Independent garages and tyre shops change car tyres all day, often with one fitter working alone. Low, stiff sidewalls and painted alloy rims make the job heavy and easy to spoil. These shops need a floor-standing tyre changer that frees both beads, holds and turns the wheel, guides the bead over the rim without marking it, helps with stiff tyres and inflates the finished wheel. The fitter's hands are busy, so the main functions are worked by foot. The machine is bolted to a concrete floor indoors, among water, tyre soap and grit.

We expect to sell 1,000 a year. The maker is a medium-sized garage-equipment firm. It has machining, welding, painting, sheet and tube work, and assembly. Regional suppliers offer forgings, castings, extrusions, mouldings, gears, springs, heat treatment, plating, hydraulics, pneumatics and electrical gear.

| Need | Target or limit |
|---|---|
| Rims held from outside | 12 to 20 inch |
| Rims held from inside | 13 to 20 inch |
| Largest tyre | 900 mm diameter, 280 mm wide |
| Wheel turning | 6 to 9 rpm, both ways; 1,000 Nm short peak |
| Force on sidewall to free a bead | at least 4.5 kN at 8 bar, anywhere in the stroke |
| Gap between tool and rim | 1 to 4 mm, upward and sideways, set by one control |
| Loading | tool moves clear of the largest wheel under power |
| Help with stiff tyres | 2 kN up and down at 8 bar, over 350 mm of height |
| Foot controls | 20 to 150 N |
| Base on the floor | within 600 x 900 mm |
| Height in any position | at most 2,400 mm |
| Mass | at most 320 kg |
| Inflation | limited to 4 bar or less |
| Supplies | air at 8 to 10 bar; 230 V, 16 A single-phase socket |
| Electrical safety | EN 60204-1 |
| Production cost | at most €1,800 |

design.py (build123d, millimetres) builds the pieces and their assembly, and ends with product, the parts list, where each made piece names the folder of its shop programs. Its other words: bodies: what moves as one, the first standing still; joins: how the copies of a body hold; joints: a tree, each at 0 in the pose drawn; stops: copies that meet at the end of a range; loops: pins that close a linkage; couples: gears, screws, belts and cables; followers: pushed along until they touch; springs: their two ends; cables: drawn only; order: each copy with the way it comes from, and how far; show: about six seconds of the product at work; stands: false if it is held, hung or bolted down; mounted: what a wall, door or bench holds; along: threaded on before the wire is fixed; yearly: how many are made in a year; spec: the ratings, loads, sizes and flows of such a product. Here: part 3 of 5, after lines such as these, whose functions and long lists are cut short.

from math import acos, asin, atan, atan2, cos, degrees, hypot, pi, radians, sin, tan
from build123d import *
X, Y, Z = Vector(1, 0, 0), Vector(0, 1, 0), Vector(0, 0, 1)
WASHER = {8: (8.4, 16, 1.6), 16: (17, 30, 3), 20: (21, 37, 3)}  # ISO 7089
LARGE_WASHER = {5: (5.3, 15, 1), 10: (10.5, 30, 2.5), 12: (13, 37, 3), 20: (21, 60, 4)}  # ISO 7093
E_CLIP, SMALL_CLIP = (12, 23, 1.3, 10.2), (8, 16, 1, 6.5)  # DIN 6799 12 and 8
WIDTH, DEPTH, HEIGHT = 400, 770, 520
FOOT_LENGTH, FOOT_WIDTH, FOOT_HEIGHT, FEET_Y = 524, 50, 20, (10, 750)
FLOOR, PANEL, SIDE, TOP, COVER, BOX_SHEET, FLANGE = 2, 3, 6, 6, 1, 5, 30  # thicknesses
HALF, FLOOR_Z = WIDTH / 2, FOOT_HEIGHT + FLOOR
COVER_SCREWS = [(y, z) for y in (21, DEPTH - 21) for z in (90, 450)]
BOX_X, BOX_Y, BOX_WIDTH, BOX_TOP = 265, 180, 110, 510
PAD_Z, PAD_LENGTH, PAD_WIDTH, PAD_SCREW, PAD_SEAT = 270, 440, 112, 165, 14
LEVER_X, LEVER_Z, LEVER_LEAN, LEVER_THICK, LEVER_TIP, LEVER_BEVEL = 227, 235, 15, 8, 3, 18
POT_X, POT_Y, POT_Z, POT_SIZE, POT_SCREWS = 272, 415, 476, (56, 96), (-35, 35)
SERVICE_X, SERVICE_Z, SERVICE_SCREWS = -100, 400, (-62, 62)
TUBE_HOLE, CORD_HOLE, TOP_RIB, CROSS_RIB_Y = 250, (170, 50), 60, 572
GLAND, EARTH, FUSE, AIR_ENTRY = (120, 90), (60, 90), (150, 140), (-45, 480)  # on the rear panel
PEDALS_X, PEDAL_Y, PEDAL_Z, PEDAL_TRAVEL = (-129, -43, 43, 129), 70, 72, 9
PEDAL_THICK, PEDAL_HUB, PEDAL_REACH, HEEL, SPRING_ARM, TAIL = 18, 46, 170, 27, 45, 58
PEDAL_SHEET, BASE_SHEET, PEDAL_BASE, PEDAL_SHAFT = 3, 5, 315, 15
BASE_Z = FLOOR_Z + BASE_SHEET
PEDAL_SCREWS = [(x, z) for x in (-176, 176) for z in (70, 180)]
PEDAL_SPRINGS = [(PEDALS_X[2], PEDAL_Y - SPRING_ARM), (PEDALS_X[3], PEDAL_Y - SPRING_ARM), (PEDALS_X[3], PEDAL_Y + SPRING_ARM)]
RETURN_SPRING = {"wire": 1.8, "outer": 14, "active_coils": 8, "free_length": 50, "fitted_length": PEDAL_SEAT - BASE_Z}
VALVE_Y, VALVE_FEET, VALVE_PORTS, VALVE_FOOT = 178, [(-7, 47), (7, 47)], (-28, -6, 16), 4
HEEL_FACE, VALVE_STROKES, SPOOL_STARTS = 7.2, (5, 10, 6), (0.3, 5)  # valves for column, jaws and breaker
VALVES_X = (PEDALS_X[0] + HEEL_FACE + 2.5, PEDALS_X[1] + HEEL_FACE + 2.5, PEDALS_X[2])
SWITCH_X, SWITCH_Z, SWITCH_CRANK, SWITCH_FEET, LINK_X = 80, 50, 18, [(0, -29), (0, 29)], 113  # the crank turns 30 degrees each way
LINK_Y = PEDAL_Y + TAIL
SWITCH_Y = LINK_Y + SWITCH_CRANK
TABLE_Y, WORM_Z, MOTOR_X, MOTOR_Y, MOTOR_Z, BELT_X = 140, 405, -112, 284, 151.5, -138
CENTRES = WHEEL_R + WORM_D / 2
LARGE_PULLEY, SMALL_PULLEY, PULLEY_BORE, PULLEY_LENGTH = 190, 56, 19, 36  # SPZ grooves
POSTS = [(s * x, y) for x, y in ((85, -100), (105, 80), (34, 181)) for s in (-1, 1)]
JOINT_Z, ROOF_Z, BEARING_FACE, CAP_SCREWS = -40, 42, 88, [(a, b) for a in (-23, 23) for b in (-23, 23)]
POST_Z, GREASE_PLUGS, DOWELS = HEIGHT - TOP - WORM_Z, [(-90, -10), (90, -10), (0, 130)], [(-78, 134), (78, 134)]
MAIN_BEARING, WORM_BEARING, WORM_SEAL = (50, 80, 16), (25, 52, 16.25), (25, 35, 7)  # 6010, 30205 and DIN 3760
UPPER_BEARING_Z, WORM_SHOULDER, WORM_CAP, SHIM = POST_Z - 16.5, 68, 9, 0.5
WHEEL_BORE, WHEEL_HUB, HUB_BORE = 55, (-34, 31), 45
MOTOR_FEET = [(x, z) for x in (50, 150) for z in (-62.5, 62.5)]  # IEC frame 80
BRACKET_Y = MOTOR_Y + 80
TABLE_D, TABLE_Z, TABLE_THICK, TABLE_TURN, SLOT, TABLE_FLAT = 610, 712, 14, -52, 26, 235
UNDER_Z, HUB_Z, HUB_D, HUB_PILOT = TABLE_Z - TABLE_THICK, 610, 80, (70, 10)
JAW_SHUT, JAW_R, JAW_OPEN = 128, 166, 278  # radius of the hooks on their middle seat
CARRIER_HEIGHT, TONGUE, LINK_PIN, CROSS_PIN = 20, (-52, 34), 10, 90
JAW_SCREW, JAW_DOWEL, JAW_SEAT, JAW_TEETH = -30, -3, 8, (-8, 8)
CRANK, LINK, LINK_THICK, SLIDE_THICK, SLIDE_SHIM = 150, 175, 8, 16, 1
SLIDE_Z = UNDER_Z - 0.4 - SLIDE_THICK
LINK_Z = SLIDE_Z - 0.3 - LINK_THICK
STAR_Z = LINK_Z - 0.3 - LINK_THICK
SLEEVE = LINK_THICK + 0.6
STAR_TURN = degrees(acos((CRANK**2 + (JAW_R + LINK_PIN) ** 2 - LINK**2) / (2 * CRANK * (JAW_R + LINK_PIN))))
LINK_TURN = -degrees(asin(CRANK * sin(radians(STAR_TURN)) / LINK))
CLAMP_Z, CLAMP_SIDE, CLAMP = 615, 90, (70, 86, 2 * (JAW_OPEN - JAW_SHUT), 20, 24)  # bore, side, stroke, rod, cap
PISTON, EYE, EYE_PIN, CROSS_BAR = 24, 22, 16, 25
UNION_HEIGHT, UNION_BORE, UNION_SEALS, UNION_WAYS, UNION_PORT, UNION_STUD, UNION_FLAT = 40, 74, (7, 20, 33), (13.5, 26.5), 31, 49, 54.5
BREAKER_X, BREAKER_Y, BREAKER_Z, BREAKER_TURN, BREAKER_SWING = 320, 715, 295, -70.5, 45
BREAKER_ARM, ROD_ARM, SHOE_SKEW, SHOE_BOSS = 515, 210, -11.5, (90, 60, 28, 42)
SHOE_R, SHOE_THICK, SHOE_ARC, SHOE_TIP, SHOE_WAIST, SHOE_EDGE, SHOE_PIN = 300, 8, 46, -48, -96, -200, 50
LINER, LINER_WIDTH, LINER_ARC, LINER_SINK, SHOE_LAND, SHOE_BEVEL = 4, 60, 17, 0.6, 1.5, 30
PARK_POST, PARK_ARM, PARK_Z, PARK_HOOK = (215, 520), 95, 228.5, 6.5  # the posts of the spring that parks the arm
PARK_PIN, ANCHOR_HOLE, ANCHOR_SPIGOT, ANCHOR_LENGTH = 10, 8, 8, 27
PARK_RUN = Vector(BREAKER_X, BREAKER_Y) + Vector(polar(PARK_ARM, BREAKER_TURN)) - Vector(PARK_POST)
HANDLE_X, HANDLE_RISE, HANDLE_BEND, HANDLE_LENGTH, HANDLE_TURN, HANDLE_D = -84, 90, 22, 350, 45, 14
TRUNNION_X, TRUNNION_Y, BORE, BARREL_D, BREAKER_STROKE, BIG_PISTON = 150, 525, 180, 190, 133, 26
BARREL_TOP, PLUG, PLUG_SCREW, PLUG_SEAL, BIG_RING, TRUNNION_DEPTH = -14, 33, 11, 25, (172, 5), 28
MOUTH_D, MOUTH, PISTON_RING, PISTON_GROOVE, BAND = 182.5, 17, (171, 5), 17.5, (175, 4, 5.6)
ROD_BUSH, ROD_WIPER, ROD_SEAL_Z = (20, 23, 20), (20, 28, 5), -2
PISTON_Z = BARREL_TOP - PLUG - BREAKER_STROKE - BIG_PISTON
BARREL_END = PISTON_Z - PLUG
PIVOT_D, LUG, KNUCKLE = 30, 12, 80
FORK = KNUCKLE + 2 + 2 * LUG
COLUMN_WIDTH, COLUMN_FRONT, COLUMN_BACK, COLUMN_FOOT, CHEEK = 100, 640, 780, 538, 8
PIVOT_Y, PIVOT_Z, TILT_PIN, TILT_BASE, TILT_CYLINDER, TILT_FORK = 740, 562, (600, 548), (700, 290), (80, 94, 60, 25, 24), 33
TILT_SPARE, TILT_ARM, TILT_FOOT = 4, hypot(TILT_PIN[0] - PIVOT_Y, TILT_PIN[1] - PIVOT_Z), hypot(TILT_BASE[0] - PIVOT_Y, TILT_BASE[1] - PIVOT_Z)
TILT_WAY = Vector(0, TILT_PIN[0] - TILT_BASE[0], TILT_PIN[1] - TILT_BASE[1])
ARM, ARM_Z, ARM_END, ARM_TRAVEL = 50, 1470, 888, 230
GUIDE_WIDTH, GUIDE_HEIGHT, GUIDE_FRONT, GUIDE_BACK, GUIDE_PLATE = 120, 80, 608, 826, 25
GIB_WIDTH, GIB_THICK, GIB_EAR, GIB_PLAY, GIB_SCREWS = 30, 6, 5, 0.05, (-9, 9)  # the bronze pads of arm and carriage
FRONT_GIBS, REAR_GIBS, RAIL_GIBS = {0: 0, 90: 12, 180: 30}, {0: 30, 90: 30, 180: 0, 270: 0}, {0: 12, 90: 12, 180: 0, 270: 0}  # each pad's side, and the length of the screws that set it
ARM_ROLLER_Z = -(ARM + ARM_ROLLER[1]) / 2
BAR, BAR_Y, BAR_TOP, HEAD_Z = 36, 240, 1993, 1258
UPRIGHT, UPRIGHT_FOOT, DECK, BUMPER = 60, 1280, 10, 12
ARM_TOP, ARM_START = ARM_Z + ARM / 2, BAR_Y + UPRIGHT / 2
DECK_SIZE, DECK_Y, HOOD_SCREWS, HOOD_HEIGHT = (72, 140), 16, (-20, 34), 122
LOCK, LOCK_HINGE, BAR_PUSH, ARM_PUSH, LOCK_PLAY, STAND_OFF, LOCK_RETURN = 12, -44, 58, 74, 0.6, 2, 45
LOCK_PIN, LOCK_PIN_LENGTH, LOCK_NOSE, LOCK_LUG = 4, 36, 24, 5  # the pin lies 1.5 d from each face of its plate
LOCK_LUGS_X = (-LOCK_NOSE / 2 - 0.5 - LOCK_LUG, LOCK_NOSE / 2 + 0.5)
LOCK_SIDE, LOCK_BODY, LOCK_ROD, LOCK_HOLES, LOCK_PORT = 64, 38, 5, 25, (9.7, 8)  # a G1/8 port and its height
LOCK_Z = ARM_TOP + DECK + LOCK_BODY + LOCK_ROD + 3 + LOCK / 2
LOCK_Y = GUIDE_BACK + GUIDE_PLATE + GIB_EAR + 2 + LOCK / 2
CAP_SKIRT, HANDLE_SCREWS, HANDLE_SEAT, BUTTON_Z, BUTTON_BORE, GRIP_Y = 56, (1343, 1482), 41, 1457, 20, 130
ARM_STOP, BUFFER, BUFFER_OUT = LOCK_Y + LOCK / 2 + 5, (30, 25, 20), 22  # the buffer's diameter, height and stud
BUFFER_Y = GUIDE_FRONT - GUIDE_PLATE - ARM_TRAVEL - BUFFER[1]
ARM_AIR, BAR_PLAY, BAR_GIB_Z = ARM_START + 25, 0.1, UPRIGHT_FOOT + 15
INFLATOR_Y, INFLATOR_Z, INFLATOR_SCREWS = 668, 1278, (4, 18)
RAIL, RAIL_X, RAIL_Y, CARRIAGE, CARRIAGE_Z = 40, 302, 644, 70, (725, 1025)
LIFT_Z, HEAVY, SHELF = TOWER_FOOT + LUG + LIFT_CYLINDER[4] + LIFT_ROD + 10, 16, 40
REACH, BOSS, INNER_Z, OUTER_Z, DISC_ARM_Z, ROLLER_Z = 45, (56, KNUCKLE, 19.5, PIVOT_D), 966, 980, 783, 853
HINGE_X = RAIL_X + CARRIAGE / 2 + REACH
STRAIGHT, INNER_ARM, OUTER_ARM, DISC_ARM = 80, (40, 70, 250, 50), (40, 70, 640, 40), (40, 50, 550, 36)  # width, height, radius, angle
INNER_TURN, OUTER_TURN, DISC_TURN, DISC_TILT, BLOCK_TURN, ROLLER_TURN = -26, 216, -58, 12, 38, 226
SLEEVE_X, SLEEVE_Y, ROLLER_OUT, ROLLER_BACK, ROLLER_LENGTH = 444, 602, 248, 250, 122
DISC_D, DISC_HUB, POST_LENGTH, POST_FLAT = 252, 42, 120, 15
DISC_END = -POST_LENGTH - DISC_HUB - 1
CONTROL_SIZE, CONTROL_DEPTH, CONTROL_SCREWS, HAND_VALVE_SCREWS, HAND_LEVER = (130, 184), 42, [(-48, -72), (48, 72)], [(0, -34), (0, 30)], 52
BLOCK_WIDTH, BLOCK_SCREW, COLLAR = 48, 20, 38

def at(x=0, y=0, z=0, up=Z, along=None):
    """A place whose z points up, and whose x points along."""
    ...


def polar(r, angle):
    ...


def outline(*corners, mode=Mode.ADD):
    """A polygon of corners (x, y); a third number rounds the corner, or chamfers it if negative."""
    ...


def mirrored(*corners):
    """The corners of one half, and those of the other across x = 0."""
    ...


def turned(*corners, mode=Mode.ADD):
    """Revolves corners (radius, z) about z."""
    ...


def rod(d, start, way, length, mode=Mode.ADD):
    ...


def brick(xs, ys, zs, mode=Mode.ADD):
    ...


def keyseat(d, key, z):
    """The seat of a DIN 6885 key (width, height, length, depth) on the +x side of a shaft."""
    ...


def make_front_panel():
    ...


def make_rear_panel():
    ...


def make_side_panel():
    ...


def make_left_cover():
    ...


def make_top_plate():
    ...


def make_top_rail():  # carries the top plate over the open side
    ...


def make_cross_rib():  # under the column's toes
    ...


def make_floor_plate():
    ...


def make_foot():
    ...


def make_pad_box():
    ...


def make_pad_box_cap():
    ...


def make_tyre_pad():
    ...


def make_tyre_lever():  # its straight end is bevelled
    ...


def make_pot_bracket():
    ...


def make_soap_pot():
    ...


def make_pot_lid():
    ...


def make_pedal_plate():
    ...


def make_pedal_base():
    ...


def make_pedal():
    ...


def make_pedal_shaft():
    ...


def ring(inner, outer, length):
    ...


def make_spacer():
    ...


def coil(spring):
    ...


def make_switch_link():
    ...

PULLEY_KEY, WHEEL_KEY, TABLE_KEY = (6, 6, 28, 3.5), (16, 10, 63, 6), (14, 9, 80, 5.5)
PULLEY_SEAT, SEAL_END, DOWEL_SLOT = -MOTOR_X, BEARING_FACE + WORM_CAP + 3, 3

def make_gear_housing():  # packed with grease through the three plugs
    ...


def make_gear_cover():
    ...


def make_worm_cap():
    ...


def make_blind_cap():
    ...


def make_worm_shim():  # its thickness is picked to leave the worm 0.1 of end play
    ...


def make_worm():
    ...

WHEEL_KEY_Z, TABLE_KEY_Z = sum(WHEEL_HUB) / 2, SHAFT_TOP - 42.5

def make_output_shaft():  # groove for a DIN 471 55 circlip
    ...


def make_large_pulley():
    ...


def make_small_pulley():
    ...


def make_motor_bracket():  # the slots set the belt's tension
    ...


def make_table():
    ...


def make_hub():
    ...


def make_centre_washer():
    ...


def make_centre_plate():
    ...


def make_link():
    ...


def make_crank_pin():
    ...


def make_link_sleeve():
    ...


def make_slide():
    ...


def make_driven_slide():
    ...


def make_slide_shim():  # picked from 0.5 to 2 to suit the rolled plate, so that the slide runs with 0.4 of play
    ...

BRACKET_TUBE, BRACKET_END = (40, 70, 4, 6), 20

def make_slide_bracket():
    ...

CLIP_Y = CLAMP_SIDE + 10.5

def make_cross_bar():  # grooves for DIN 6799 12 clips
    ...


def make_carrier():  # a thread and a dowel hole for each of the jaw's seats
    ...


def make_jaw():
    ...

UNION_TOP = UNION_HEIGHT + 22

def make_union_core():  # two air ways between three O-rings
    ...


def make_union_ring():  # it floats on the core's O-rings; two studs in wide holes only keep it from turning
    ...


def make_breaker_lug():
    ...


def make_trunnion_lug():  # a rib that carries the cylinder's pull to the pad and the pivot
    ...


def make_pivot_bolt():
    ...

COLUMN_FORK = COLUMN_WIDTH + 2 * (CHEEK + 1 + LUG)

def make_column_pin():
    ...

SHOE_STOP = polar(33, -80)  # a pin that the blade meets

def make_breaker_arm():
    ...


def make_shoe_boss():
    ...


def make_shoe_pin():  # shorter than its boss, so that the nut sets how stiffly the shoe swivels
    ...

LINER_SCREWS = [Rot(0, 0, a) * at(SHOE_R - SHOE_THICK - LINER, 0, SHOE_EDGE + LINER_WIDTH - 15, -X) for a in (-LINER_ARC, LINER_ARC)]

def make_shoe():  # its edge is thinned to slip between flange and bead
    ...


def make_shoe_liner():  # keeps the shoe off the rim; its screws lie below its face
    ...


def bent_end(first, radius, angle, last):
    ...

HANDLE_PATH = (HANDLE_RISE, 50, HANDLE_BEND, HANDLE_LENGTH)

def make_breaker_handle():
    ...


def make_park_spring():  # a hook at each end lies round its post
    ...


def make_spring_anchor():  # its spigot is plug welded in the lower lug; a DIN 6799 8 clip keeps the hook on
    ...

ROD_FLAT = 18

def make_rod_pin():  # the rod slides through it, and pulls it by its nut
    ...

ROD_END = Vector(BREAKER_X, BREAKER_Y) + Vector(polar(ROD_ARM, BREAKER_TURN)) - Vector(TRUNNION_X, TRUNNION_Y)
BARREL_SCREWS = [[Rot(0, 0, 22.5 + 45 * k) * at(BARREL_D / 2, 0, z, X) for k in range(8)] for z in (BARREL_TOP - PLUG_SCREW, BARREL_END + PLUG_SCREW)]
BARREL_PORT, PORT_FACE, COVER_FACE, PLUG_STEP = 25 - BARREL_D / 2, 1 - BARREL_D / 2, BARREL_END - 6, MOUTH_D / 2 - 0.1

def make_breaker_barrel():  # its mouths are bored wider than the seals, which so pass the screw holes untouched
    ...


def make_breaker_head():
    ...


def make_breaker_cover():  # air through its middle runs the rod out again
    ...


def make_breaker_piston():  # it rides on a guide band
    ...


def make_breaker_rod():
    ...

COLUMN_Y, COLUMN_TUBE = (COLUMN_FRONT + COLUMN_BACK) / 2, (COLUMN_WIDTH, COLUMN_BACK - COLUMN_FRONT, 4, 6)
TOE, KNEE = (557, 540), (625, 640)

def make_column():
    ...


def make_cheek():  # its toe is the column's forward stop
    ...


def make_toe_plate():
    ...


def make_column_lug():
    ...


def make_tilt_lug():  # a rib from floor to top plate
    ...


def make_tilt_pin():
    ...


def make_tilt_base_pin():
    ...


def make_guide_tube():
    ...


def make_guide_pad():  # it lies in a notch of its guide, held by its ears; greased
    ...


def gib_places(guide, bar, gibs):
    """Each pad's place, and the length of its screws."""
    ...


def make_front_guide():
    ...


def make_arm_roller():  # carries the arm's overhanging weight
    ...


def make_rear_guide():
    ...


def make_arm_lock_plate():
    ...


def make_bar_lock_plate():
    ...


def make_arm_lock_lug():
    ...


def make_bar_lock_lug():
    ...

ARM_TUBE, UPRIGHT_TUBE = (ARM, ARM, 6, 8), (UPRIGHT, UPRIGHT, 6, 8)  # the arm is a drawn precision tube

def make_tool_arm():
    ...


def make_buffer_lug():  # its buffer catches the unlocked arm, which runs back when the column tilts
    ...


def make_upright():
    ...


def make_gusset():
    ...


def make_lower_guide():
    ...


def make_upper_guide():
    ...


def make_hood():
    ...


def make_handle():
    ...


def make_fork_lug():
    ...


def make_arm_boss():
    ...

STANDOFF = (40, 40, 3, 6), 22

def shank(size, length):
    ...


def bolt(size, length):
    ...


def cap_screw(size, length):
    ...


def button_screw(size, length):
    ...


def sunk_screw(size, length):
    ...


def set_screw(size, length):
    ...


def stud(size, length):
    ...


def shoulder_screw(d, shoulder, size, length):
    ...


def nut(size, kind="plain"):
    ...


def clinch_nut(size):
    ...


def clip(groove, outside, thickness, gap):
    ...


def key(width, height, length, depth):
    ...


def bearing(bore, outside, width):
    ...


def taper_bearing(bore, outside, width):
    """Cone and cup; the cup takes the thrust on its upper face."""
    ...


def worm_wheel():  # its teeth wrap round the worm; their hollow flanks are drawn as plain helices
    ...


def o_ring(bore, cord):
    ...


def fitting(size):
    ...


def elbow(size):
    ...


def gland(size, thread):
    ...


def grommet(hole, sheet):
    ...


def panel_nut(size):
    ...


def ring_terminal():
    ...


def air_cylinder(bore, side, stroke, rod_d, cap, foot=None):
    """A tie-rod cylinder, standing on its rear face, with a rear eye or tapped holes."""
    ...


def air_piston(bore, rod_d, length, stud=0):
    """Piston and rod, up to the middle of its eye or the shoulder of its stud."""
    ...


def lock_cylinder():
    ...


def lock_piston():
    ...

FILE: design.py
def pedal_valve(stroke):
    with BuildPart() as part:
        brick((-12, 12), (-40, 40), (0, 30))
        brick((-12, 12), (-40, 54), (0, VALVE_FOOT))
        for y in VALVE_PORTS:
            rod(17, (0, y, 30), Z, 10)
        for y in VALVE_PORTS[::2]:
            rod(14, (-12, y, 16), -X, 16)  # silencers
        for x, y in VALVE_FEET:
            rod(4.5, (x, y, 0), Z, VALVE_FOOT, Mode.SUBTRACT)
        rod(8.1, (0, -40, PEDAL_Z - HEEL - BASE_Z), Y, 10, Mode.SUBTRACT)
        rod(14, (0, -30, PEDAL_Z - HEEL - BASE_Z), Y, 20 + stroke, Mode.SUBTRACT)
    return part.part


def valve_plunger():
    tip = VALVE_Y - PEDAL_Y - 6.1
    with BuildPart() as part:
        turned((0, 10), (6.9, 10), (6.9, 30), (4, 30), (4, tip, 3.5), (0, tip))
    return part.part


def valve_spool(start):
    """A push-pull spool, with a slotted eye for the pedal's screw."""
    tip = VALVE_Y - PEDAL_Y
    with BuildPart() as part:
        turned((0, 10 - start), (6.9, 10 - start), (6.9, 30 - start), (4, 30 - start), (4, tip - 14), (0, tip - 14))
        brick((-2, 2), (-7, 7), (tip - 16, tip + 7))
        with BuildSketch(Plane.YZ), Locations((0, tip)):
            SlotCenterToCenter(1.5, 6.1)
        extrude(amount=2, both=True, mode=Mode.SUBTRACT)
    return part.part


def reversing_switch():
    z = SWITCH_Z - BASE_Z
    with BuildPart() as part:
        brick((-22, 22), (-35, 35), (0, VALVE_FOOT))
        brick((-23, 23), (-22, 22), (0, z + 22))
        rod(8.1, (23, 0, z), -X, 19, Mode.SUBTRACT)
        rod(14, (12, 0, z), -X, 8, Mode.SUBTRACT)
        for x, y in SWITCH_FEET:
            rod(4.5, (x, y, 0), Z, VALVE_FOOT, Mode.SUBTRACT)
    return part.part


def switch_lever():
    face = LINK_X - SWITCH_X
    with BuildPart() as part:
        rod(13.8, (4.1, 0, 0), X, 7.8)
        rod(8, (5, 0, 0), X, face - 5)
        brick((face - 8, face), (-SWITCH_CRANK - 7, 7), (-7, 7))
        rod(5, (face, -SWITCH_CRANK, 0), -X, 8, Mode.SUBTRACT)
    return part.part


def circuit_breaker():
    with BuildPart() as part:
        brick((-14, 14), (-8, 8), (-32, 0))
        rod(12, (0, 0, 0), Z, 10)
        rod(7, (0, 0, 10), Z, 6)
    return part.part


def mains_plug():  # CEE 7/7
    with BuildPart() as part:
        turned((0, 0), (7, 0), (9, 18), (18.5, 30), (18.5, 50), (0, 50))
        for x in (-9.5, 9.5):
            rod(4.8, (x, 0, 50), Z, 19)
    return part.part


def motor():  # IEC 80 B3, shaft along z, feet toward x
    with BuildPart() as part:
        turned((0, 0), (45, 0), (70, -20), (70, -190), (77, -190), (77, -255, 15), (0, -255))
        with BuildSketch(Plane.XY.offset(-30)), PolarLocations(70, 10, 67.5, 250):
            Rectangle(14, 3)
        extrude(amount=-150)
        for side in (-1, 1):
            brick((71, 80), sorted((side * 30, side * 76)), (-165, -35))
            brick((50, 80), sorted((side * 30, side * 45)), (-165, -35))
        for z, y in MOTOR_FEET:
            rod(10, (80, y, -z), -X, 9, Mode.SUBTRACT)
        brick((-45, 45), (-112, -60), (-150, -50))  # terminal box with the capacitor
        rod(20.1, (0, 0, 0), -Z, 60, Mode.SUBTRACT)
        rod(60, (0, 0, -60), -Z, 80, Mode.SUBTRACT)
    return part.part


def motor_rotor():
    with BuildPart() as part:
        turned((0, -139.9), (29.5, -139.9), (29.5, -60.1), (10, -60.1), (10, 0), (PULLEY_BORE / 2 - 0.01, 0), (PULLEY_BORE / 2 - 0.01, 40, -1), (0, 40))
        keyseat(PULLEY_BORE, PULLEY_KEY, PULLEY_LENGTH / 2)
    return part.part


BELT_RUN = Vector(TABLE_Y + CENTRES - MOTOR_Y, WORM_Z - MOTOR_Z)


def belt():
    small, large, span = SMALL_PULLEY / 2, LARGE_PULLEY / 2, BELT_RUN.length
    a = degrees(acos((small - large) / span))
    with BuildLine() as path:
        first = CenterArc((0, 0), small, a, 360 - 2 * a)
        second = CenterArc((span, 0), large, -a, 2 * a)
        Line(first @ 1, second @ 0)
        Line(second @ 1, first @ 0)
    with BuildPart() as part:
        with BuildSketch(Plane(first @ 0, x_dir=Z, z_dir=first % 0)):
            outline(*mirrored((4.85, 2), (2.35, -6)))
        sweep(path=path.wire())
    return part.part


def service_unit():  # air enters at -x, and passes filter and regulator, a tee for the inflator's dry air, and the lubricator
    with BuildPart() as part:
        brick((-72, 72), (0, 3), (-12, 40))
        brick((-55, 55), (3, 55), (15, 50))
        rod(16, (-75, 30, 32), X, 150)
        rod(12, (-75, 30, 32), -X, 24)  # plug for the shop's air line
        rod(14, (3, 30, 50), Z, 16)
        for x, knob in ((-27, 34), (27, 22)):
            rod(42, (x, 36, -80), Z, 95)
            rod(16, (x, 36, -80), -Z, 18)
            rod(knob, (x, 30, 50), Z, knob + 12)
        rod(50, (-27, 55, 25), Y, 22)
        rod(44, (-27, 74, 25), Y, 3, Mode.SUBTRACT)
        for x in SERVICE_SCREWS:
            rod(6.6, (x, 0, 0), Y, 3, Mode.SUBTRACT)
    return part.part


def inflator():
    centre, facing = Vector(-34, -40, 0), Vector(polar(1, -38))
    with BuildPart() as part:
        brick((-4, 0), (-35, 25), (-14, 14))
        brick((-44, 0), (-35, -20), (-14, 14))
        rod(70, centre - facing * 16, facing, 30)
        rod(52, centre + facing * 10, facing, 4, Mode.SUBTRACT)
        rod(14, centre - facing * 4, -Z, 52)
        for y in INFLATOR_SCREWS:
            rod(4.5, (0, y, 0), -X, 4, Mode.SUBTRACT)
    return part.part


def button_valve():
    with BuildPart() as part:
        turned((4.05, 0), (BUTTON_BORE / 2, 0), (BUTTON_BORE / 2, 26), (9, 26), (9, 42), (4.05, 42))
    return part.part


def button():
    with BuildPart() as part:
        turned((0, -14), (12, -14, 4), (12, -8), (4, -8), (4, 42), (6, 42), (6, 50), (8.8, 50), (8.8, 60, 4), (0, 60))
    return part.part


def hand_valve():
    with BuildPart() as part:
        brick((-16, 16), (-40, 70), (0, 6))
        brick((-16, 16), (-28, 24), (0, 30))
        brick((-16, 16), (36, 70), (0, 30))
        brick((-6.1, 6.1), (HAND_LEVER - 12, HAND_LEVER + 12), (10, 30), Mode.SUBTRACT)
        rod(6.1, (-12, HAND_LEVER, 20), X, 24, Mode.SUBTRACT)
        for x, y in HAND_VALVE_SCREWS:
            rod(4.5, (x, y, 0), Z, 6, Mode.SUBTRACT)
    return part.part


def hand_lever():
    with BuildPart() as part:
        turned((0, -6), (6, -6), (6, 22), (11, 24), (11, 32), (6, 36), (6, 48), (9, 88, 4), (0, 88))
        rod(6, (-11.9, 0, 0), X, 23.8)
    return part.part

def ball_knob():
    with BuildPart() as part:
        Sphere(20)
        rod(HANDLE_D, (0, 0, 0), -Z, 20, Mode.SUBTRACT)
    return part.part


def end_knob():
    with BuildPart() as part:
        turned((0, 0), (17, 0), (17, 6), (24, 7, 1), (24, 22, 10), (0, 22))
        shank(10, 16)
    return part.part


def rubber_buffer(d, height, stud):
    with BuildPart() as part:
        turned((0, 0), (d / 2, 0), (d / 2, height, 2), (0, height))
        shank(8, stud)
    return part.part


# Places

TABLE = Pos(0, TABLE_Y) * Rot(0, 0, TABLE_TURN)
JAWS = [TABLE * Rot(0, 0, a) * Pos(JAW_R, 0) for a in range(0, 360, 90)]

LINKS = [TABLE * Rot(0, 0, a) * Pos(*polar(CRANK, STAR_TURN)) * Rot(0, 0, LINK_TURN) for a in range(0, 360, 90)]
CLAMPS = [TABLE * at(EYE - JAW_R - CROSS_PIN, side * CLAMP_SIDE, CLAMP_Z, X) for side in (-1, 1)]
CLAMP_OUT = CLAMP[4] + 2 * (JAW_R - JAW_SHUT)
GEARBOX = Pos(0, TABLE_Y, WORM_Z)
WORM = at(0, TABLE_Y + CENTRES, WORM_Z, -X)
MOTOR = at(MOTOR_X, MOTOR_Y, MOTOR_Z, -X)
UNION = Pos(0, TABLE_Y, HEIGHT)
RING = UNION * Rot(0, 0, 90)
RING_PORTS = [RING * at(UNION_FLAT, 0, z, X) for z in UNION_WAYS]
CORE_PORTS = [TABLE * Rot(0, 0, a) * Pos(UNION_PORT, 0, HEIGHT + UNION_TOP) for a in (180, 0)]
BREAKER = Pos(BREAKER_X, BREAKER_Y, BREAKER_Z) * Rot(0, 0, BREAKER_TURN)
SHOE = BREAKER * Pos(BREAKER_ARM, 0) * Rot(0, 0, SHOE_SKEW) * at(up=Y, along=-X)
BLADE = SHOE * Pos(-SHOE_PIN / 2 - SHOE_R, 0)
HANDLE = SHOE * at(0, 0, HANDLE_X, Z, Y) * Rot(HANDLE_TURN - 90, 0, 0)
BARREL = Pos(TRUNNION_X, TRUNNION_Y, BREAKER_Z) * Rot(0, 0, degrees(atan2(ROD_END.Y, ROD_END.X))) * at(up=X)
PARK = at(*PARK_POST, PARK_Z, PARK_RUN, Z.cross(PARK_RUN)) * Pos(0, 0, -PARK_HOOK)
ANCHOR = at(*PARK_POST, BREAKER_Z - FORK / 2, -Z)
TILTER = at(0, *TILT_BASE, TILT_WAY) * Pos(0, 0, EYE)
ARM_LOCK = at(0, LOCK_Y, ARM_Z, Y)
FRONT_GUIDE, REAR_GUIDE = at(0, GUIDE_FRONT, ARM_Z, -Y), at(0, GUIDE_BACK, ARM_Z, Y, -X)
RAIL_GUIDES = [at(RAIL_X, RAIL_Y, CARRIAGE_Z[0], -Z, Y), Pos(RAIL_X, RAIL_Y, CARRIAGE_Z[1])]
GIBS = [*gib_places(FRONT_GUIDE, ARM, FRONT_GIBS), *gib_places(REAR_GUIDE, ARM, REAR_GIBS), *[g for p in RAIL_GUIDES for g in gib_places(p, RAIL, RAIL_GIBS)]]
SHORT_GIB_SCREWS, LONG_GIB_SCREWS = ([p * Pos(x, 0, GIB_THICK + n) for p, screw in GIBS if screw == n for x in GIB_SCREWS] for n in (12, 30))
ARM_AXLE = FRONT_GUIDE * at(0, ARM_ROLLER_Z, GUIDE_PLATE / 2, X)
ARM_PUSHER = REAR_GUIDE * Pos(0, -ARM_PUSH, -LOCK_BODY) * Rot(0, 0, 180)
BAR_PUSHER = Pos(0, BAR_Y + BAR_PUSH, ARM_TOP + DECK)
LOCK_PORTS = [p * at(-LOCK_SIDE / 2, 0, LOCK_PORT[1], -X) for p in (ARM_PUSHER, BAR_PUSHER)]
GRIP = at(0, GRIP_Y, BUTTON_Z, X)
HEAD = Pos(0, BAR_Y, HEAD_Z)
LEVER = at(LEVER_X, BOX_Y - BOX_WIDTH / 2 + BOX_SHEET, LEVER_Z, X) * Rot(0, 0, 90 + LEVER_LEAN) * Pos((FLOOR_Z - LEVER_Z) / cos(radians(LEVER_LEAN)), -LEVER_THICK / 2)
INNER = Pos(HINGE_X, RAIL_Y, INNER_Z) * Rot(0, 0, INNER_TURN)
INNER_END = INNER * Pos(BOSS[2], 0) * bent_end(STRAIGHT, *INNER_ARM[2:], STRAIGHT)
ELBOW = Pos((INNER_END * Pos(BOSS[2], 0)).position) * Rot(0, 0, OUTER_TURN)
OUTER = ELBOW * Pos(REACH + HEAVY, 0, OUTER_Z - INNER_Z)
PRESS_BOSS = OUTER * bent_end(STRAIGHT, *OUTER_ARM[2:], STRAIGHT) * Pos(BOSS[2], 0) * Rot(0, 0, 180)
PRESS = Pos(PRESS_BOSS.position - Z * KNUCKLE / 2) * Rot(0, 0, BLOCK_TURN)
BLOCK = PRESS * at(0, 0, -COLLAR, -Y)
DISC_HINGE = Pos(HINGE_X, RAIL_Y, DISC_ARM_Z) * Rot(0, 0, DISC_TURN)
POST = DISC_HINGE * Pos(BOSS[2], 0) * bent_end(STRAIGHT, *DISC_ARM[2:], STRAIGHT) * Pos(POST_FLAT, 0) * Rot(-DISC_TILT, 0, 180)
SHELF_Z = DISC_ARM_Z + KNUCKLE / 2 + 1
ROLLER = Pos(SLEEVE_X, SLEEVE_Y, ROLLER_Z) * Rot(0, 0, ROLLER_TURN) * at(up=X, along=-Y)
STAND = INNER_END * at(-STRAIGHT / 2 + 5, INNER_ARM[0] / 2, 0, Y, -X)
CONTROL = STAND * Pos(12, 8, STANDOFF[1] + 4)
PIVOTS = [Pos(BREAKER_X, BREAKER_Y, BREAKER_Z) * at(0, 0, FORK / 2, -Z), INNER * at(0, 0, FORK / 2, -Z), ELBOW * at(0, 0, FORK / 2, -Z), DISC_HINGE * Pos(0, 0, -FORK / 2)]
COLUMN_PIN = at(-COLUMN_FORK / 2, PIVOT_Y, PIVOT_Z, X)
POT = Pos(POT_X, POT_Y, POT_Z)
PAD = at(BOX_X, BOX_Y, PAD_Z, X)
EARTHING = at(EARTH[0], DEPTH - PANEL, EARTH[1], -Y)
BREAKER_PORTS = [BARREL * at(PORT_FACE, 0, 0, -X), BARREL * at(0, 0, COVER_FACE, -Z)]
MAINS_PLUG = at(20, DEPTH + 200, 18.5, Y)


if __name__ == "__main__":
    foot, pedal, spacer, guide_pad, return_spring = make_foot(), make_pedal(), make_spacer(), make_guide_pad(), coil(RETURN_SPRING)
    valves = [Pos(x, VALVE_Y, BASE_Z) * pedal_valve(stroke) for x, stroke in zip(VALVES_X, VALVE_STROKES)]
    spools = [at(x, VALVE_Y, PEDAL_Z - HEEL, -Y) for x in VALVES_X]
    carrier, jaw, link, sleeve, plain_slide, driven_slide = make_carrier(), make_jaw(), make_link(), make_link_sleeve(), make_slide(), make_driven_slide()
    slide_bracket, cross_bar, arm_boss, fork_lug, pivot = make_slide_bracket(), make_cross_bar(), make_arm_boss(), make_fork_lug(), make_pivot_bolt()
    (main_inner, main_outer), (worm_inner, worm_outer), e_clip, big_ring = bearing(*MAIN_BEARING), taper_bearing(*WORM_BEARING), clip(*E_CLIP), o_ring(*BIG_RING)
    main_bearings = [GEARBOX * Pos(0, 0, z) for z in (JOINT_Z - MAIN_BEARING[2], UPPER_BEARING_Z)]
    worm_ends = [WORM, WORM * Rot(180, 0, 0)]
    worm_caps = [p * Pos(0, 0, BEARING_FACE + SHIM) for p in worm_ends]
    pulleys = [MOTOR, WORM * Pos(0, 0, PULLEY_SEAT)]
    pivot_ends = [*[p * Pos(0, 0, FORK + 0.5) for p in PIVOTS], COLUMN_PIN * Pos(0, 0, COLUMN_FORK + 0.5)]
    sleeves = [p * at(LINK_PIN, 0, SLIDE_Z, -Z) for p in JAWS]
    lock_pins = [(LOCK_Y, ARM_Z - LOCK_HINGE), (BAR_Y + LOCK_HINGE, LOCK_Z)]
    lock_tips = [p * Pos(0, 0, LOCK_BODY + LOCK_ROD) for p in (ARM_PUSHER, BAR_PUSHER)]
    tilt_pins = [(TILT_PIN, COLUMN_WIDTH + 2 * CHEEK), (TILT_BASE, TILT_FORK)]
    roller_end, disc_end, rod_end = ROLLER * Pos(0, 0, ROLLER_OUT + ROLLER_LENGTH - 10.5), POST * at(0, 0, DISC_END, -Z), BARREL * Pos(0, 0, ROD_END.length + ROD_FLAT)

    assembly = Compound(children=[
        Pos(0, 0, FOOT_HEIGHT) * make_floor_plate(),  # Floor plate-1
        *[at(0, y, 0, X) * foot for y in FEET_Y],  # Foot
        Pos(0, 0, FLOOR_Z) * make_front_panel(),  # Front panel-1
        Pos(0, DEPTH, FLOOR_Z) * Rot(0, 0, 180) * make_rear_panel(),  # Rear panel-1
        at(HALF - SIDE, 0, 0, X) * make_side_panel(),  # Side panel-1
        Pos(0, 0, HEIGHT - TOP) * make_top_plate(),  # Top plate-1
        at(-HALF, DEPTH / 2, HEIGHT - TOP, X) * make_top_rail(),  # Top rail-1
        at(0, CROSS_RIB_Y + SIDE, HEIGHT - TOP, -Y) * make_cross_rib(),  # Cross rib-1
        at(-HALF - COVER, 0, 0, X) * make_left_cover(),  # Left cover-1
        *[at(-HALF - COVER, y, z, -X) * button_screw(5, 8) for y, z in COVER_SCREWS],  # Cover screw
        *[at(PANEL - HALF, y, z, X) * clinch_nut(5) for y, z in COVER_SCREWS],  # Cover nut
        Pos(0, BOX_Y, FLOOR_Z) * make_pad_box(),  # Pad box-1
        Pos(0, BOX_Y, BOX_TOP - PANEL) * make_pad_box_cap(),  # Pad box cap-1
        PAD * make_tyre_pad(),  # Tyre pad-1
        *[PAD * Pos(0, y, PAD_SEAT) * ring(*LARGE_WASHER[5]) for y in (-PAD_SCREW, PAD_SCREW)],  # Pad washer
        *[PAD * Pos(0, y, PAD_SEAT + 1) * button_screw(5, 20) for y in (-PAD_SCREW, PAD_SCREW)],  # Pad screw, thread lock
        LEVER * make_tyre_lever(),  # Tyre lever-1
        at(HALF, POT_Y, POT_Z, -Y) * make_pot_bracket(),  # Pot bracket-1
        *[at(HALF + 2, POT_Y + y, POT_Z - 22, X) * button_screw(6, 8) for y in POT_SCREWS],  # Bracket screw
        POT * make_soap_pot(),  # Soap pot-1
        POT * Pos(0, 0, 2) * make_pot_lid(),  # Pot lid-1
        Pos(SERVICE_X, DEPTH, SERVICE_Z) * service_unit(),  # Air service unit-1
        *[at(SERVICE_X + x, DEPTH + 3, SERVICE_Z, Y) * bolt(6, 16) for x in SERVICE_SCREWS],  # Service screw
        *[at(SERVICE_X + x, DEPTH - PANEL, SERVICE_Z, -Y) * nut(6, "lock") for x in SERVICE_SCREWS],  # Service nut
        at(GLAND[0], DEPTH, GLAND[1], Y) * gland(16, 10),  # Cable gland-1
        at(GLAND[0], DEPTH - PANEL, GLAND[1], -Y) * panel_nut(16),  # Gland nut-1
        at(FUSE[0], DEPTH - PANEL, FUSE[1], Y) * circuit_breaker(),  # Circuit breaker-1
        at(FUSE[0], DEPTH, FUSE[1], Y) * panel_nut(12),  # Panel nut-1
        MAINS_PLUG * mains_plug(),  # Mains plug-1
        at(AIR_ENTRY[0], DEPTH, AIR_ENTRY[1], Y) * grommet(14, PANEL),  # Rear grommet-1
        *[p * grommet(20, TOP) for p in (Pos(0, TUBE_HOLE, HEIGHT), at(CORD_HOLE[0], BRACKET_Y + SIDE, CORD_HOLE[1], Y))],  # Grommet
        at(EARTH[0], DEPTH, EARTH[1], Y) * bolt(6, 16),  # Earth stud-1
        EARTHING * ring(6.4, 11, 0.7),  # Earth washer-1
        *[EARTHING * Pos(0, 0, z) * nut(6) for z in (0.7, 7.5)],  # Earth nut
        *[EARTHING * Pos(0, 0, z) * Rot(0, 0, a) * ring_terminal() for z, a in ((5.9, 0), (6.7, 90))],  # Earth terminal

        at(0, 0, FLOOR_Z, X) * make_pedal_plate(),  # Pedal plate-1
        at(0, 0, FLOOR_Z, -Y) * make_pedal_base(),  # Pedal base-1
        *[at(x, -PEDAL_SHEET, z, -Y) * button_screw(6, 12) for x, z in PEDAL_SCREWS],  # Pedal unit screw
        *[at(x, PANEL, z, Y) * clinch_nut(6) for x, z in PEDAL_SCREWS],  # Pedal unit nut
        *[Pos(x, PEDAL_Y, PEDAL_Z) * pedal for x in PEDALS_X],  # Pedal
        at(0, PEDAL_Y, PEDAL_Z, X) * make_pedal_shaft(),  # Pedal shaft-1
        *[at(x + PEDAL_HUB / 2 + 0.3, PEDAL_Y, PEDAL_Z, X) * spacer for x in PEDALS_X[:3]],  # Spacer
        *[at(s * (PEDAL_BASE / 2 + 0.52), PEDAL_Y, PEDAL_Z, X * s, -Z) * e_clip for s in (-1, 1)],  # Pedal clip
        *[Pos(x, y, BASE_Z) * return_spring for x, y in PEDAL_SPRINGS],  # Return spring
        *[Pos(x, y, FLOOR_Z) * stud(6, 16) for x, y in PEDAL_SPRINGS],  # Spring stud
        valves[0],  # Tilt valve-1
        spools[0] * valve_spool(SPOOL_STARTS[0]),  # Tilt spool-1
        valves[1],  # Jaw valve-1
        spools[1] * valve_spool(SPOOL_STARTS[1]),  # Jaw spool-1
        valves[2],  # Breaker valve-1
        spools[2] * valve_plunger(),  # Breaker spool-1
        *[Pos(x + a, VALVE_Y + b, BASE_Z + VALVE_FOOT) * cap_screw(4, 8) for x in VALVES_X for a, b in VALVE_FEET],  # Valve screw
        Pos(SWITCH_X, SWITCH_Y, BASE_Z) * reversing_switch(),  # Reversing switch-1
        Pos(SWITCH_X, SWITCH_Y, SWITCH_Z) * switch_lever(),  # Switch lever-1
        *[Pos(SWITCH_X + a, SWITCH_Y + b, BASE_Z + VALVE_FOOT) * cap_screw(4, 8) for a, b in SWITCH_FEET],  # Switch screw
        at(LINK_X + 0.5, LINK_Y, SWITCH_Z, X, Z) * make_switch_link(),  # Switch link-1
        *[at(x, LINK_Y, z, X * s) * shoulder_screw(6, 5, 5, 8) for x, z, s in ((LINK_X, PEDAL_Z, -1), (LINK_X + 5, SWITCH_Z, 1))],  # Link screw, thread lock
        *[at(x + HEEL_FACE + 5, PEDAL_Y, PEDAL_Z - HEEL, X) * shoulder_screw(6, 5, 5, 8) for x in PEDALS_X[:2]],  # Link screw, thread lock

        GEARBOX * make_gear_housing(),  # Gear housing-1
        *[GEARBOX * Pos(x, y, ROOF_Z + 2) * set_screw(10, 10) for x, y in GREASE_PLUGS],  # Grease plug
        *[GEARBOX * Pos(x, y, JOINT_Z - 8) * stud(6, 16) for x, y in DOWELS],  # Dowel
        GEARBOX * at(0, 0, JOINT_Z, -Z, -X) * make_gear_cover(),  # Gear cover-1

        *[GEARBOX * at(x, y, JOINT_Z - 10, -Z) * bolt(8, 25) for x, y in POSTS],  # Gear cover bolt
        *[Pos(x, TABLE_Y + y, HEIGHT) * bolt(10, 25) for x, y in POSTS],  # Gearbox bolt
        GEARBOX * make_output_shaft(),  # Output shaft-1
        GEARBOX * worm_wheel(),  # Worm wheel-1
        GEARBOX * Pos(0, 0, WHEEL_HUB[1] + 0.25) * clip(52, 63, 2, 5),  # Wheel circlip-1
        GEARBOX * Pos(WHEEL_BORE / 2, 0, WHEEL_KEY_Z) * key(*WHEEL_KEY),  # Wheel key-1
        GEARBOX * Pos(HUB_BORE / 2, 0, TABLE_KEY_Z) * key(*TABLE_KEY),  # Table key-1
        *[p * main_inner for p in main_bearings],  # Main bearing inner
        *[p * main_outer for p in main_bearings],  # Main bearing outer
        WORM * make_worm(),  # Worm-1
        *[p * Pos(0, 0, WORM_SHOULDER) * worm_inner for p in worm_ends],  # Worm bearing inner
        *[p * Pos(0, 0, WORM_SHOULDER) * worm_outer for p in worm_ends],  # Worm bearing outer
        *[p * Pos(0, 0, BEARING_FACE) * make_worm_shim() for p in worm_ends],  # Worm shim
        worm_caps[0] * make_worm_cap(),  # Worm cap-1
        worm_caps[1] * make_blind_cap(),  # Blind cap-1
        worm_caps[0] * Pos(0, 0, WORM_CAP - WORM_SEAL[2]) * ring(*WORM_SEAL),  # Worm seal-1
        *[p * Pos(x, y, WORM_CAP) * cap_screw(6, 20) for p in worm_caps for x, y in CAP_SCREWS],  # Worm cap screw
        pulleys[0] * make_small_pulley(),  # Small pulley-1
        pulleys[1] * make_large_pulley(),  # Large pulley-1
        *[p * Pos(PULLEY_BORE / 2, 0, PULLEY_LENGTH / 2) * key(*PULLEY_KEY) for p in pulleys],  # Pulley key
        *[p * at(0, PULLEY_BORE / 2 + 10 - 0.01, 7, Y) * set_screw(6, 10) for p in pulleys],  # Pulley screw, thread lock
        at(BELT_X, MOTOR_Y, MOTOR_Z, X, Vector(0, BELT_RUN.X, BELT_RUN.Y)) * belt(),  # Belt-1
        MOTOR * motor(),  # Motor-1
        MOTOR * motor_rotor(),  # Motor rotor-1
        at(0, BRACKET_Y + SIDE, 0, -Y) * make_motor_bracket(),  # Motor bracket-1
        *[at(MOTOR_X + x, y, MOTOR_Z + z, Y) * ring(*WASHER[8]) for y in (BRACKET_Y + SIDE, BRACKET_Y - 10.6) for x, z in MOTOR_FEET],  # Motor washer
        *[at(MOTOR_X + x, BRACKET_Y + SIDE + 1.6, MOTOR_Z + z, Y) * bolt(8, 30) for x, z in MOTOR_FEET],  # Motor bolt
        *[at(MOTOR_X + x, BRACKET_Y - 10.6, MOTOR_Z + z, -Y) * nut(8, "lock") for x, z in MOTOR_FEET],  # Motor nut

        RING * make_union_ring(),  # Union ring-1
        UNION * Rot(0, 0, TABLE_TURN) * make_union_core(),  # Union core-1
        *[UNION * Pos(0, 0, z) * o_ring(70, 2.5) for z in UNION_SEALS],  # Union seal
        *[UNION * Pos(x, 0, -TOP) * stud(6, 16) for x in (-UNION_STUD, UNION_STUD)],  # Union stud
        TABLE * at(0, 24.9 + 16, HEIGHT + UNION_TOP - 10, Y) * set_screw(6, 16),  # Core screw, thread lock-1
        *[p * elbow(6) for p in CORE_PORTS],  # Core fitting
        *[p * fitting(6) for p in RING_PORTS],  # Ring fitting
        TABLE * Pos(0, 0, UNDER_Z) * make_table(),  # Table-1
        Pos(0, TABLE_Y, HUB_Z) * make_hub(),  # Hub-1
        TABLE * Pos(0, 0, UNDER_Z) * make_centre_washer(),  # Centre washer-1
        TABLE * Pos(0, 0, UNDER_Z + 12) * sunk_screw(12, 35),  # Centre screw, thread lock-1
        TABLE * Pos(0, 0, STAR_Z) * Rot(0, 0, STAR_TURN) * make_centre_plate(),  # Centre plate-1
        TABLE * Pos(0, 0, STAR_Z - 2.85) * clip(76.5, 90, 2.5, 6),  # Hub circlip-1
        *[p * Pos(0, 0, LINK_Z) * link for p in LINKS],  # Link
        *[p * sleeve for p in sleeves],  # Link sleeve
        *[p * at(0, 0, LINK_Z, -Z) * make_crank_pin() for p in LINKS],  # Crank pin
        *[p * Pos(0, 0, LINK_Z + LINK_THICK) * sunk_screw(10, 20) for p in LINKS],  # Crank screw, thread lock
        *[p * Pos(0, 0, SLEEVE + 2.5) * bolt(10, 40) for p in sleeves],  # Link bolt, thread lock
        *[p * Pos(0, 0, TABLE_Z) * carrier for p in JAWS],  # Carrier
        *[p * Pos(0, 0, TABLE_Z + CARRIER_HEIGHT) * jaw for p in JAWS],  # Jaw
        *[p * Pos(JAW_SCREW, 0, TABLE_Z + CARRIER_HEIGHT + JAW_SEAT) * cap_screw(10, 20) for p in JAWS],  # Jaw screw
        *[p * Pos(JAW_DOWEL, 0, TABLE_Z + CARRIER_HEIGHT - 9) * stud(10, 20) for p in JAWS],  # Jaw dowel
        *[p * at(JAW_SCREW, 0, SLIDE_Z, -Z) * sunk_screw(10, 30) for p in JAWS],  # Slide screw, thread lock
        *[p * Pos(0, 0, SLIDE_Z + SLIDE_THICK) * make_slide_shim() for p in JAWS],  # Slide shim
        *[p * Pos(0, 0, SLIDE_Z) * driven_slide for p in JAWS[::2]],  # Driven slide
        *[p * Pos(0, 0, SLIDE_Z) * plain_slide for p in JAWS[1::2]],  # Slide
        *[p * Pos(CROSS_PIN, 0, CLAMP_Z - BRACKET_END) * slide_bracket for p in JAWS[::2]],  # Slide bracket
        *[p * at(CROSS_PIN, 0, CLAMP_Z, Y) * cross_bar for p in JAWS[::2]],  # Cross bar
        *[p * at(CROSS_PIN, s * (CLIP_Y + 0.02), CLAMP_Z, Y * s, Z) * e_clip for p in JAWS[::2] for s in (-1, 1)],  # Cross bar clip
        *[p * air_cylinder(*CLAMP) for p in CLAMPS],  # Clamp cylinder
        *[p * Pos(0, 0, CLAMP_OUT) * air_piston(CLAMP[0], CLAMP[3], 2 * (JAW_R + CROSS_PIN) - EYE - CLAMP_OUT) for p in CLAMPS],  # Clamp rod

        *[Pos(BREAKER_X, BREAKER_Y, BREAKER_Z + z) * make_breaker_lug() for z in (-FORK / 2, FORK / 2 - LUG)],  # Breaker lug
        *[Pos(0, 0, BREAKER_Z + z) * make_trunnion_lug() for z in (-BARREL_D / 2 - 11, BARREL_D / 2 + 1)],  # Trunnion lug
        BREAKER * make_breaker_arm(),  # Breaker arm-1
        SHOE * make_shoe_boss(),  # Shoe boss-1
        SHOE * Pos(*SHOE_STOP, -SHOE_BOSS[1] / 2 - 22) * stud(12, 50),  # Shoe stop-1
        SHOE * make_shoe_pin(),  # Shoe pin-1
        SHOE * Pos(0, 0, SHOE_BOSS[1] / 2) * ring(*LARGE_WASHER[20]),  # Shoe washer-1
        SHOE * Pos(0, 0, SHOE_BOSS[1] / 2 + 4) * nut(20, "lock"),  # Shoe nut-1
        BLADE * make_shoe(),  # Shoe-1
        BLADE * make_shoe_liner(),  # Shoe liner-1
        *[BLADE * p * Pos(0, 0, -LINER_SINK) * sunk_screw(4, 10) for p in LINER_SCREWS],  # Liner screw
        HANDLE * make_breaker_handle(),  # Breaker handle-1
        HANDLE * bent_end(*HANDLE_PATH) * at(up=X) * ball_knob(),  # Ball knob-1
        BARREL * make_breaker_barrel(),  # Breaker barrel-1
        BARREL * make_breaker_head(),  # Breaker head-1
        BARREL * make_breaker_cover(),  # Breaker cover-1
        *[BARREL * p * button_screw(8, 16) for row in BARREL_SCREWS for p in row],  # Barrel screw
        *[p * fitting(10) for p in BREAKER_PORTS],  # Breaker fitting
        *[BARREL * at(0, s * (BARREL_D / 2 + 40 - TRUNNION_DEPTH), 0, Y * s) * shoulder_screw(16, 40, 12, 18) for s in (-1, 1)],  # Trunnion screw, thread lock
        BARREL * Pos(0, 0, ROD_SEAL_Z) * o_ring(20, 2.5),  # Rod seal-1
        BARREL * Pos(0, 0, BARREL_TOP - PLUG) * ring(ROD_BUSH[0] + 0.08, *ROD_BUSH[1:]),  # Rod bush-1
        BARREL * Pos(0, 0, -BARREL_TOP - ROD_WIPER[2]) * ring(*ROD_WIPER),  # Rod wiper-1
        *[BARREL * Pos(0, 0, z) * big_ring for z in (BARREL_TOP - PLUG_SEAL, BARREL_END + PLUG_SEAL)],  # Barrel seal
        BARREL * Pos(0, 0, PISTON_Z) * make_breaker_piston(),  # Breaker piston-1
        BARREL * Pos(0, 0, PISTON_Z + PISTON_GROOVE) * o_ring(*PISTON_RING),  # Piston seal-1
        BARREL * Pos(0, 0, PISTON_Z + BAND[1] + 0.05) * clip(BAND[0], BORE - 0.1, BAND[2] - 0.1, 3),  # Piston band-1
        BARREL * Pos(0, 0, PISTON_Z + BIG_PISTON / 2) * o_ring(16, 2),  # Collar seal-1
        BARREL * make_breaker_rod(),  # Breaker rod-1
        *[p * nut(16, "lock") for p in (BARREL * at(0, 0, PISTON_Z, -Z), rod_end * Pos(0, 0, 3))],  # Rod nut
        rod_end * ring(*WASHER[16]),  # Rod washer-1
        BARREL * at(0, 0, ROD_END.length, Y, Z) * make_rod_pin(),  # Rod pin-1
        ANCHOR * make_spring_anchor(),  # Spring anchor-1
        ANCHOR * Pos(0, 0, ANCHOR_LENGTH + 0.02) * clip(*SMALL_CLIP),  # Anchor clip-1
        BREAKER * at(PARK_ARM, 0, -KNUCKLE / 2 - 40, -Z) * shoulder_screw(PARK_PIN, 40, 8, 13),  # Spring post, thread lock-1
        PARK * make_park_spring(),  # Park spring-1
        *[p * pivot for p in PIVOTS],  # Pivot bolt
        *[p * ring(*WASHER[20]) for p in pivot_ends],  # Pivot washer
        *[p * Pos(0, 0, 3) * nut(20) for p in pivot_ends],  # Pivot nut, thread lock

        *[at(x, PIVOT_Y, PIVOT_Z, X, Z) * make_column_lug() for x in (-COLUMN_FORK / 2, COLUMN_FORK / 2 - LUG)],  # Column lug
        *[at(x, 0, 0, X) * make_tilt_lug() for x in (-TILT_FORK / 2, TILT_FORK / 2 - SIDE)],  # Tilt lug
        COLUMN_PIN * make_column_pin(),  # Column pin-1
        Pos(0, COLUMN_Y, COLUMN_FOOT) * make_column(),  # Column-1
        *[at(x, 0, 0, X) * make_cheek() for x in (-COLUMN_WIDTH / 2 - CHEEK, COLUMN_WIDTH / 2)],  # Cheek
        Pos(0, *KNEE) * Rot(degrees(atan2(KNEE[1] - TOE[1], KNEE[0] - TOE[0])), 0, 0) * make_toe_plate(),  # Toe plate-1
        TILTER * air_cylinder(*TILT_CYLINDER),  # Tilt cylinder-1
        TILTER * Pos(0, 0, TILT_CYLINDER[4] + TILT_SPARE) * air_piston(TILT_CYLINDER[0], TILT_CYLINDER[3], TILT_WAY.length - EYE - TILT_CYLINDER[4] - TILT_SPARE),  # Tilt rod-1
        at(0, *TILT_PIN, X) * make_tilt_pin(),  # Tilt pin-1
        *[at(s * 10.3, *TILT_PIN, X * s) * spacer for s in (-1, 1)],  # Spacer
        at(0, *TILT_BASE, X) * make_tilt_base_pin(),  # Tilt base pin-1
        *[at(s * (span / 2 + 0.52), *p, X * s, Y) * e_clip for p, span in tilt_pins for s in (-1, 1)],  # Tilt clip
        at(0, GUIDE_FRONT, ARM_Z, Y) * make_guide_tube(),  # Guide tube-1
        FRONT_GUIDE * make_front_guide(),  # Front guide-1
        ARM_AXLE * make_arm_roller(),  # Arm roller-1
        ARM_AXLE * Pos(0, 0, GUIDE_WIDTH / 2) * bolt(10, 140),  # Roller axle-1
        ARM_AXLE * at(0, 0, -GUIDE_WIDTH / 2, -Z) * nut(10, "lock"),  # Axle nut-1
        *[p * guide_pad for p, _ in GIBS],  # Guide pad

        *[p * set_screw(12, 12) for p in SHORT_GIB_SCREWS],  # Short gib screw, thread lock
        *[p * set_screw(12, 30) for p in LONG_GIB_SCREWS],  # Long gib screw, thread lock
        REAR_GUIDE * make_rear_guide(),  # Rear guide-1
        *[at(x, *lock_pins[0], X) * make_arm_lock_lug() for x in LOCK_LUGS_X],  # Arm lock lug

        ARM_LOCK * make_arm_lock_plate(),  # Arm lock plate-1
        ARM_LOCK * Pos(0, LOCK_RETURN, LOCK / 2) * return_spring,  # Return spring-4
        ARM_LOCK * Pos(0, LOCK_RETURN, LOCK / 2 + RETURN_SPRING["fitted_length"]) * cap_screw(8, 70),  # Spring screw, thread lock-1
        *[at(-LOCK_PIN_LENGTH / 2, *p, X) * ring(0.6 * LOCK_PIN, LOCK_PIN, LOCK_PIN_LENGTH) for p in lock_pins],  # Lock pin
        *[p * lock_cylinder() for p in (ARM_PUSHER, BAR_PUSHER)],  # Lock cylinder
        *[p * lock_piston() for p in (ARM_PUSHER, BAR_PUSHER)],  # Lock piston
        *[p * fitting(LOCK_PORT[0]) for p in LOCK_PORTS],  # Lock fitting
        lock_tips[0] * Pos(0, 0, 45) * set_screw(8, 45),  # Arm adjuster-1
        lock_tips[1] * Pos(0, 0, 20) * set_screw(8, 20),  # Bar adjuster-1
        *[p * nut(8, "thin") for p in (ARM_LOCK * Pos(0, ARM_PUSH, LOCK / 2), Pos(0, BAR_Y + BAR_PUSH, LOCK_Z + LOCK / 2))],  # Adjuster nut
        *[ARM_PUSHER * Pos(s * LOCK_HOLES, s * LOCK_HOLES, LOCK_BODY + GUIDE_PLATE) * button_screw(8, 40) for s in (-1, 1)],  # Arm lock screw
        *[BAR_PUSHER * Pos(-s * LOCK_HOLES, s * LOCK_HOLES, LOCK_BODY) * cap_screw(6, 45) for s in (-1, 1)],  # Bar lock screw
        Pos(-COLUMN_WIDTH / 2, INFLATOR_Y, INFLATOR_Z) * inflator(),  # Inflator-1
        *[at(-COLUMN_WIDTH / 2 - 4, INFLATOR_Y + y, INFLATOR_Z, -X) * cap_screw(4, 8) for y in INFLATOR_SCREWS],  # Inflator screw

        at(0, ARM_START, ARM_Z, Y) * make_tool_arm(),  # Tool arm-1
        at(-ARM / 2, ARM_STOP, ARM_Z, -X) * cap_screw(6, 8),  # Arm stop, thread lock-1
        at(-ARM / 2, BUFFER_Y - LUG, ARM_Z, Y, -Z) * make_buffer_lug(),  # Buffer lug-1
        at(-ARM / 2 - BUFFER_OUT, BUFFER_Y, ARM_Z, Y) * rubber_buffer(*BUFFER),  # Arm buffer, thread lock-1
        at(-ARM / 2, ARM_AIR, ARM_Z, -X) * grommet(14, ARM_TUBE[2]),  # Arm grommet-1
        Pos(0, BAR_Y, UPRIGHT_FOOT) * make_upright(),  # Upright-1
        at(-10, ARM_START, ARM_Z - ARM / 2, X) * make_gusset(),  # Gusset-1
        Pos(0, BAR_Y, UPRIGHT_FOOT - DECK) * make_lower_guide(),  # Lower guide-1
        at(0, BAR_Y + (BAR + BAR_PLAY) / 2 + 16, BAR_GIB_Z, Y) * set_screw(10, 16),  # Bar gib screw, thread lock-1
        Pos(0, BAR_Y, ARM_TOP) * make_upper_guide(),  # Upper guide-1
        *[at(x, *lock_pins[1], X, Z) * make_bar_lock_lug() for x in LOCK_LUGS_X],  # Bar lock lug
        Pos(0, BAR_Y, LOCK_Z) * make_bar_lock_plate(),  # Bar lock plate-1
        Pos(0, BAR_Y, ARM_TOP) * make_hood(),  # Hood-1
        *[at(-DECK_SIZE[0] / 2 - 3.3, BAR_Y + y, ARM_TOP + DECK / 2, -X) * button_screw(5, 10) for y in HOOD_SCREWS],  # Hood screw
        GRIP * make_handle(),  # Handle-1
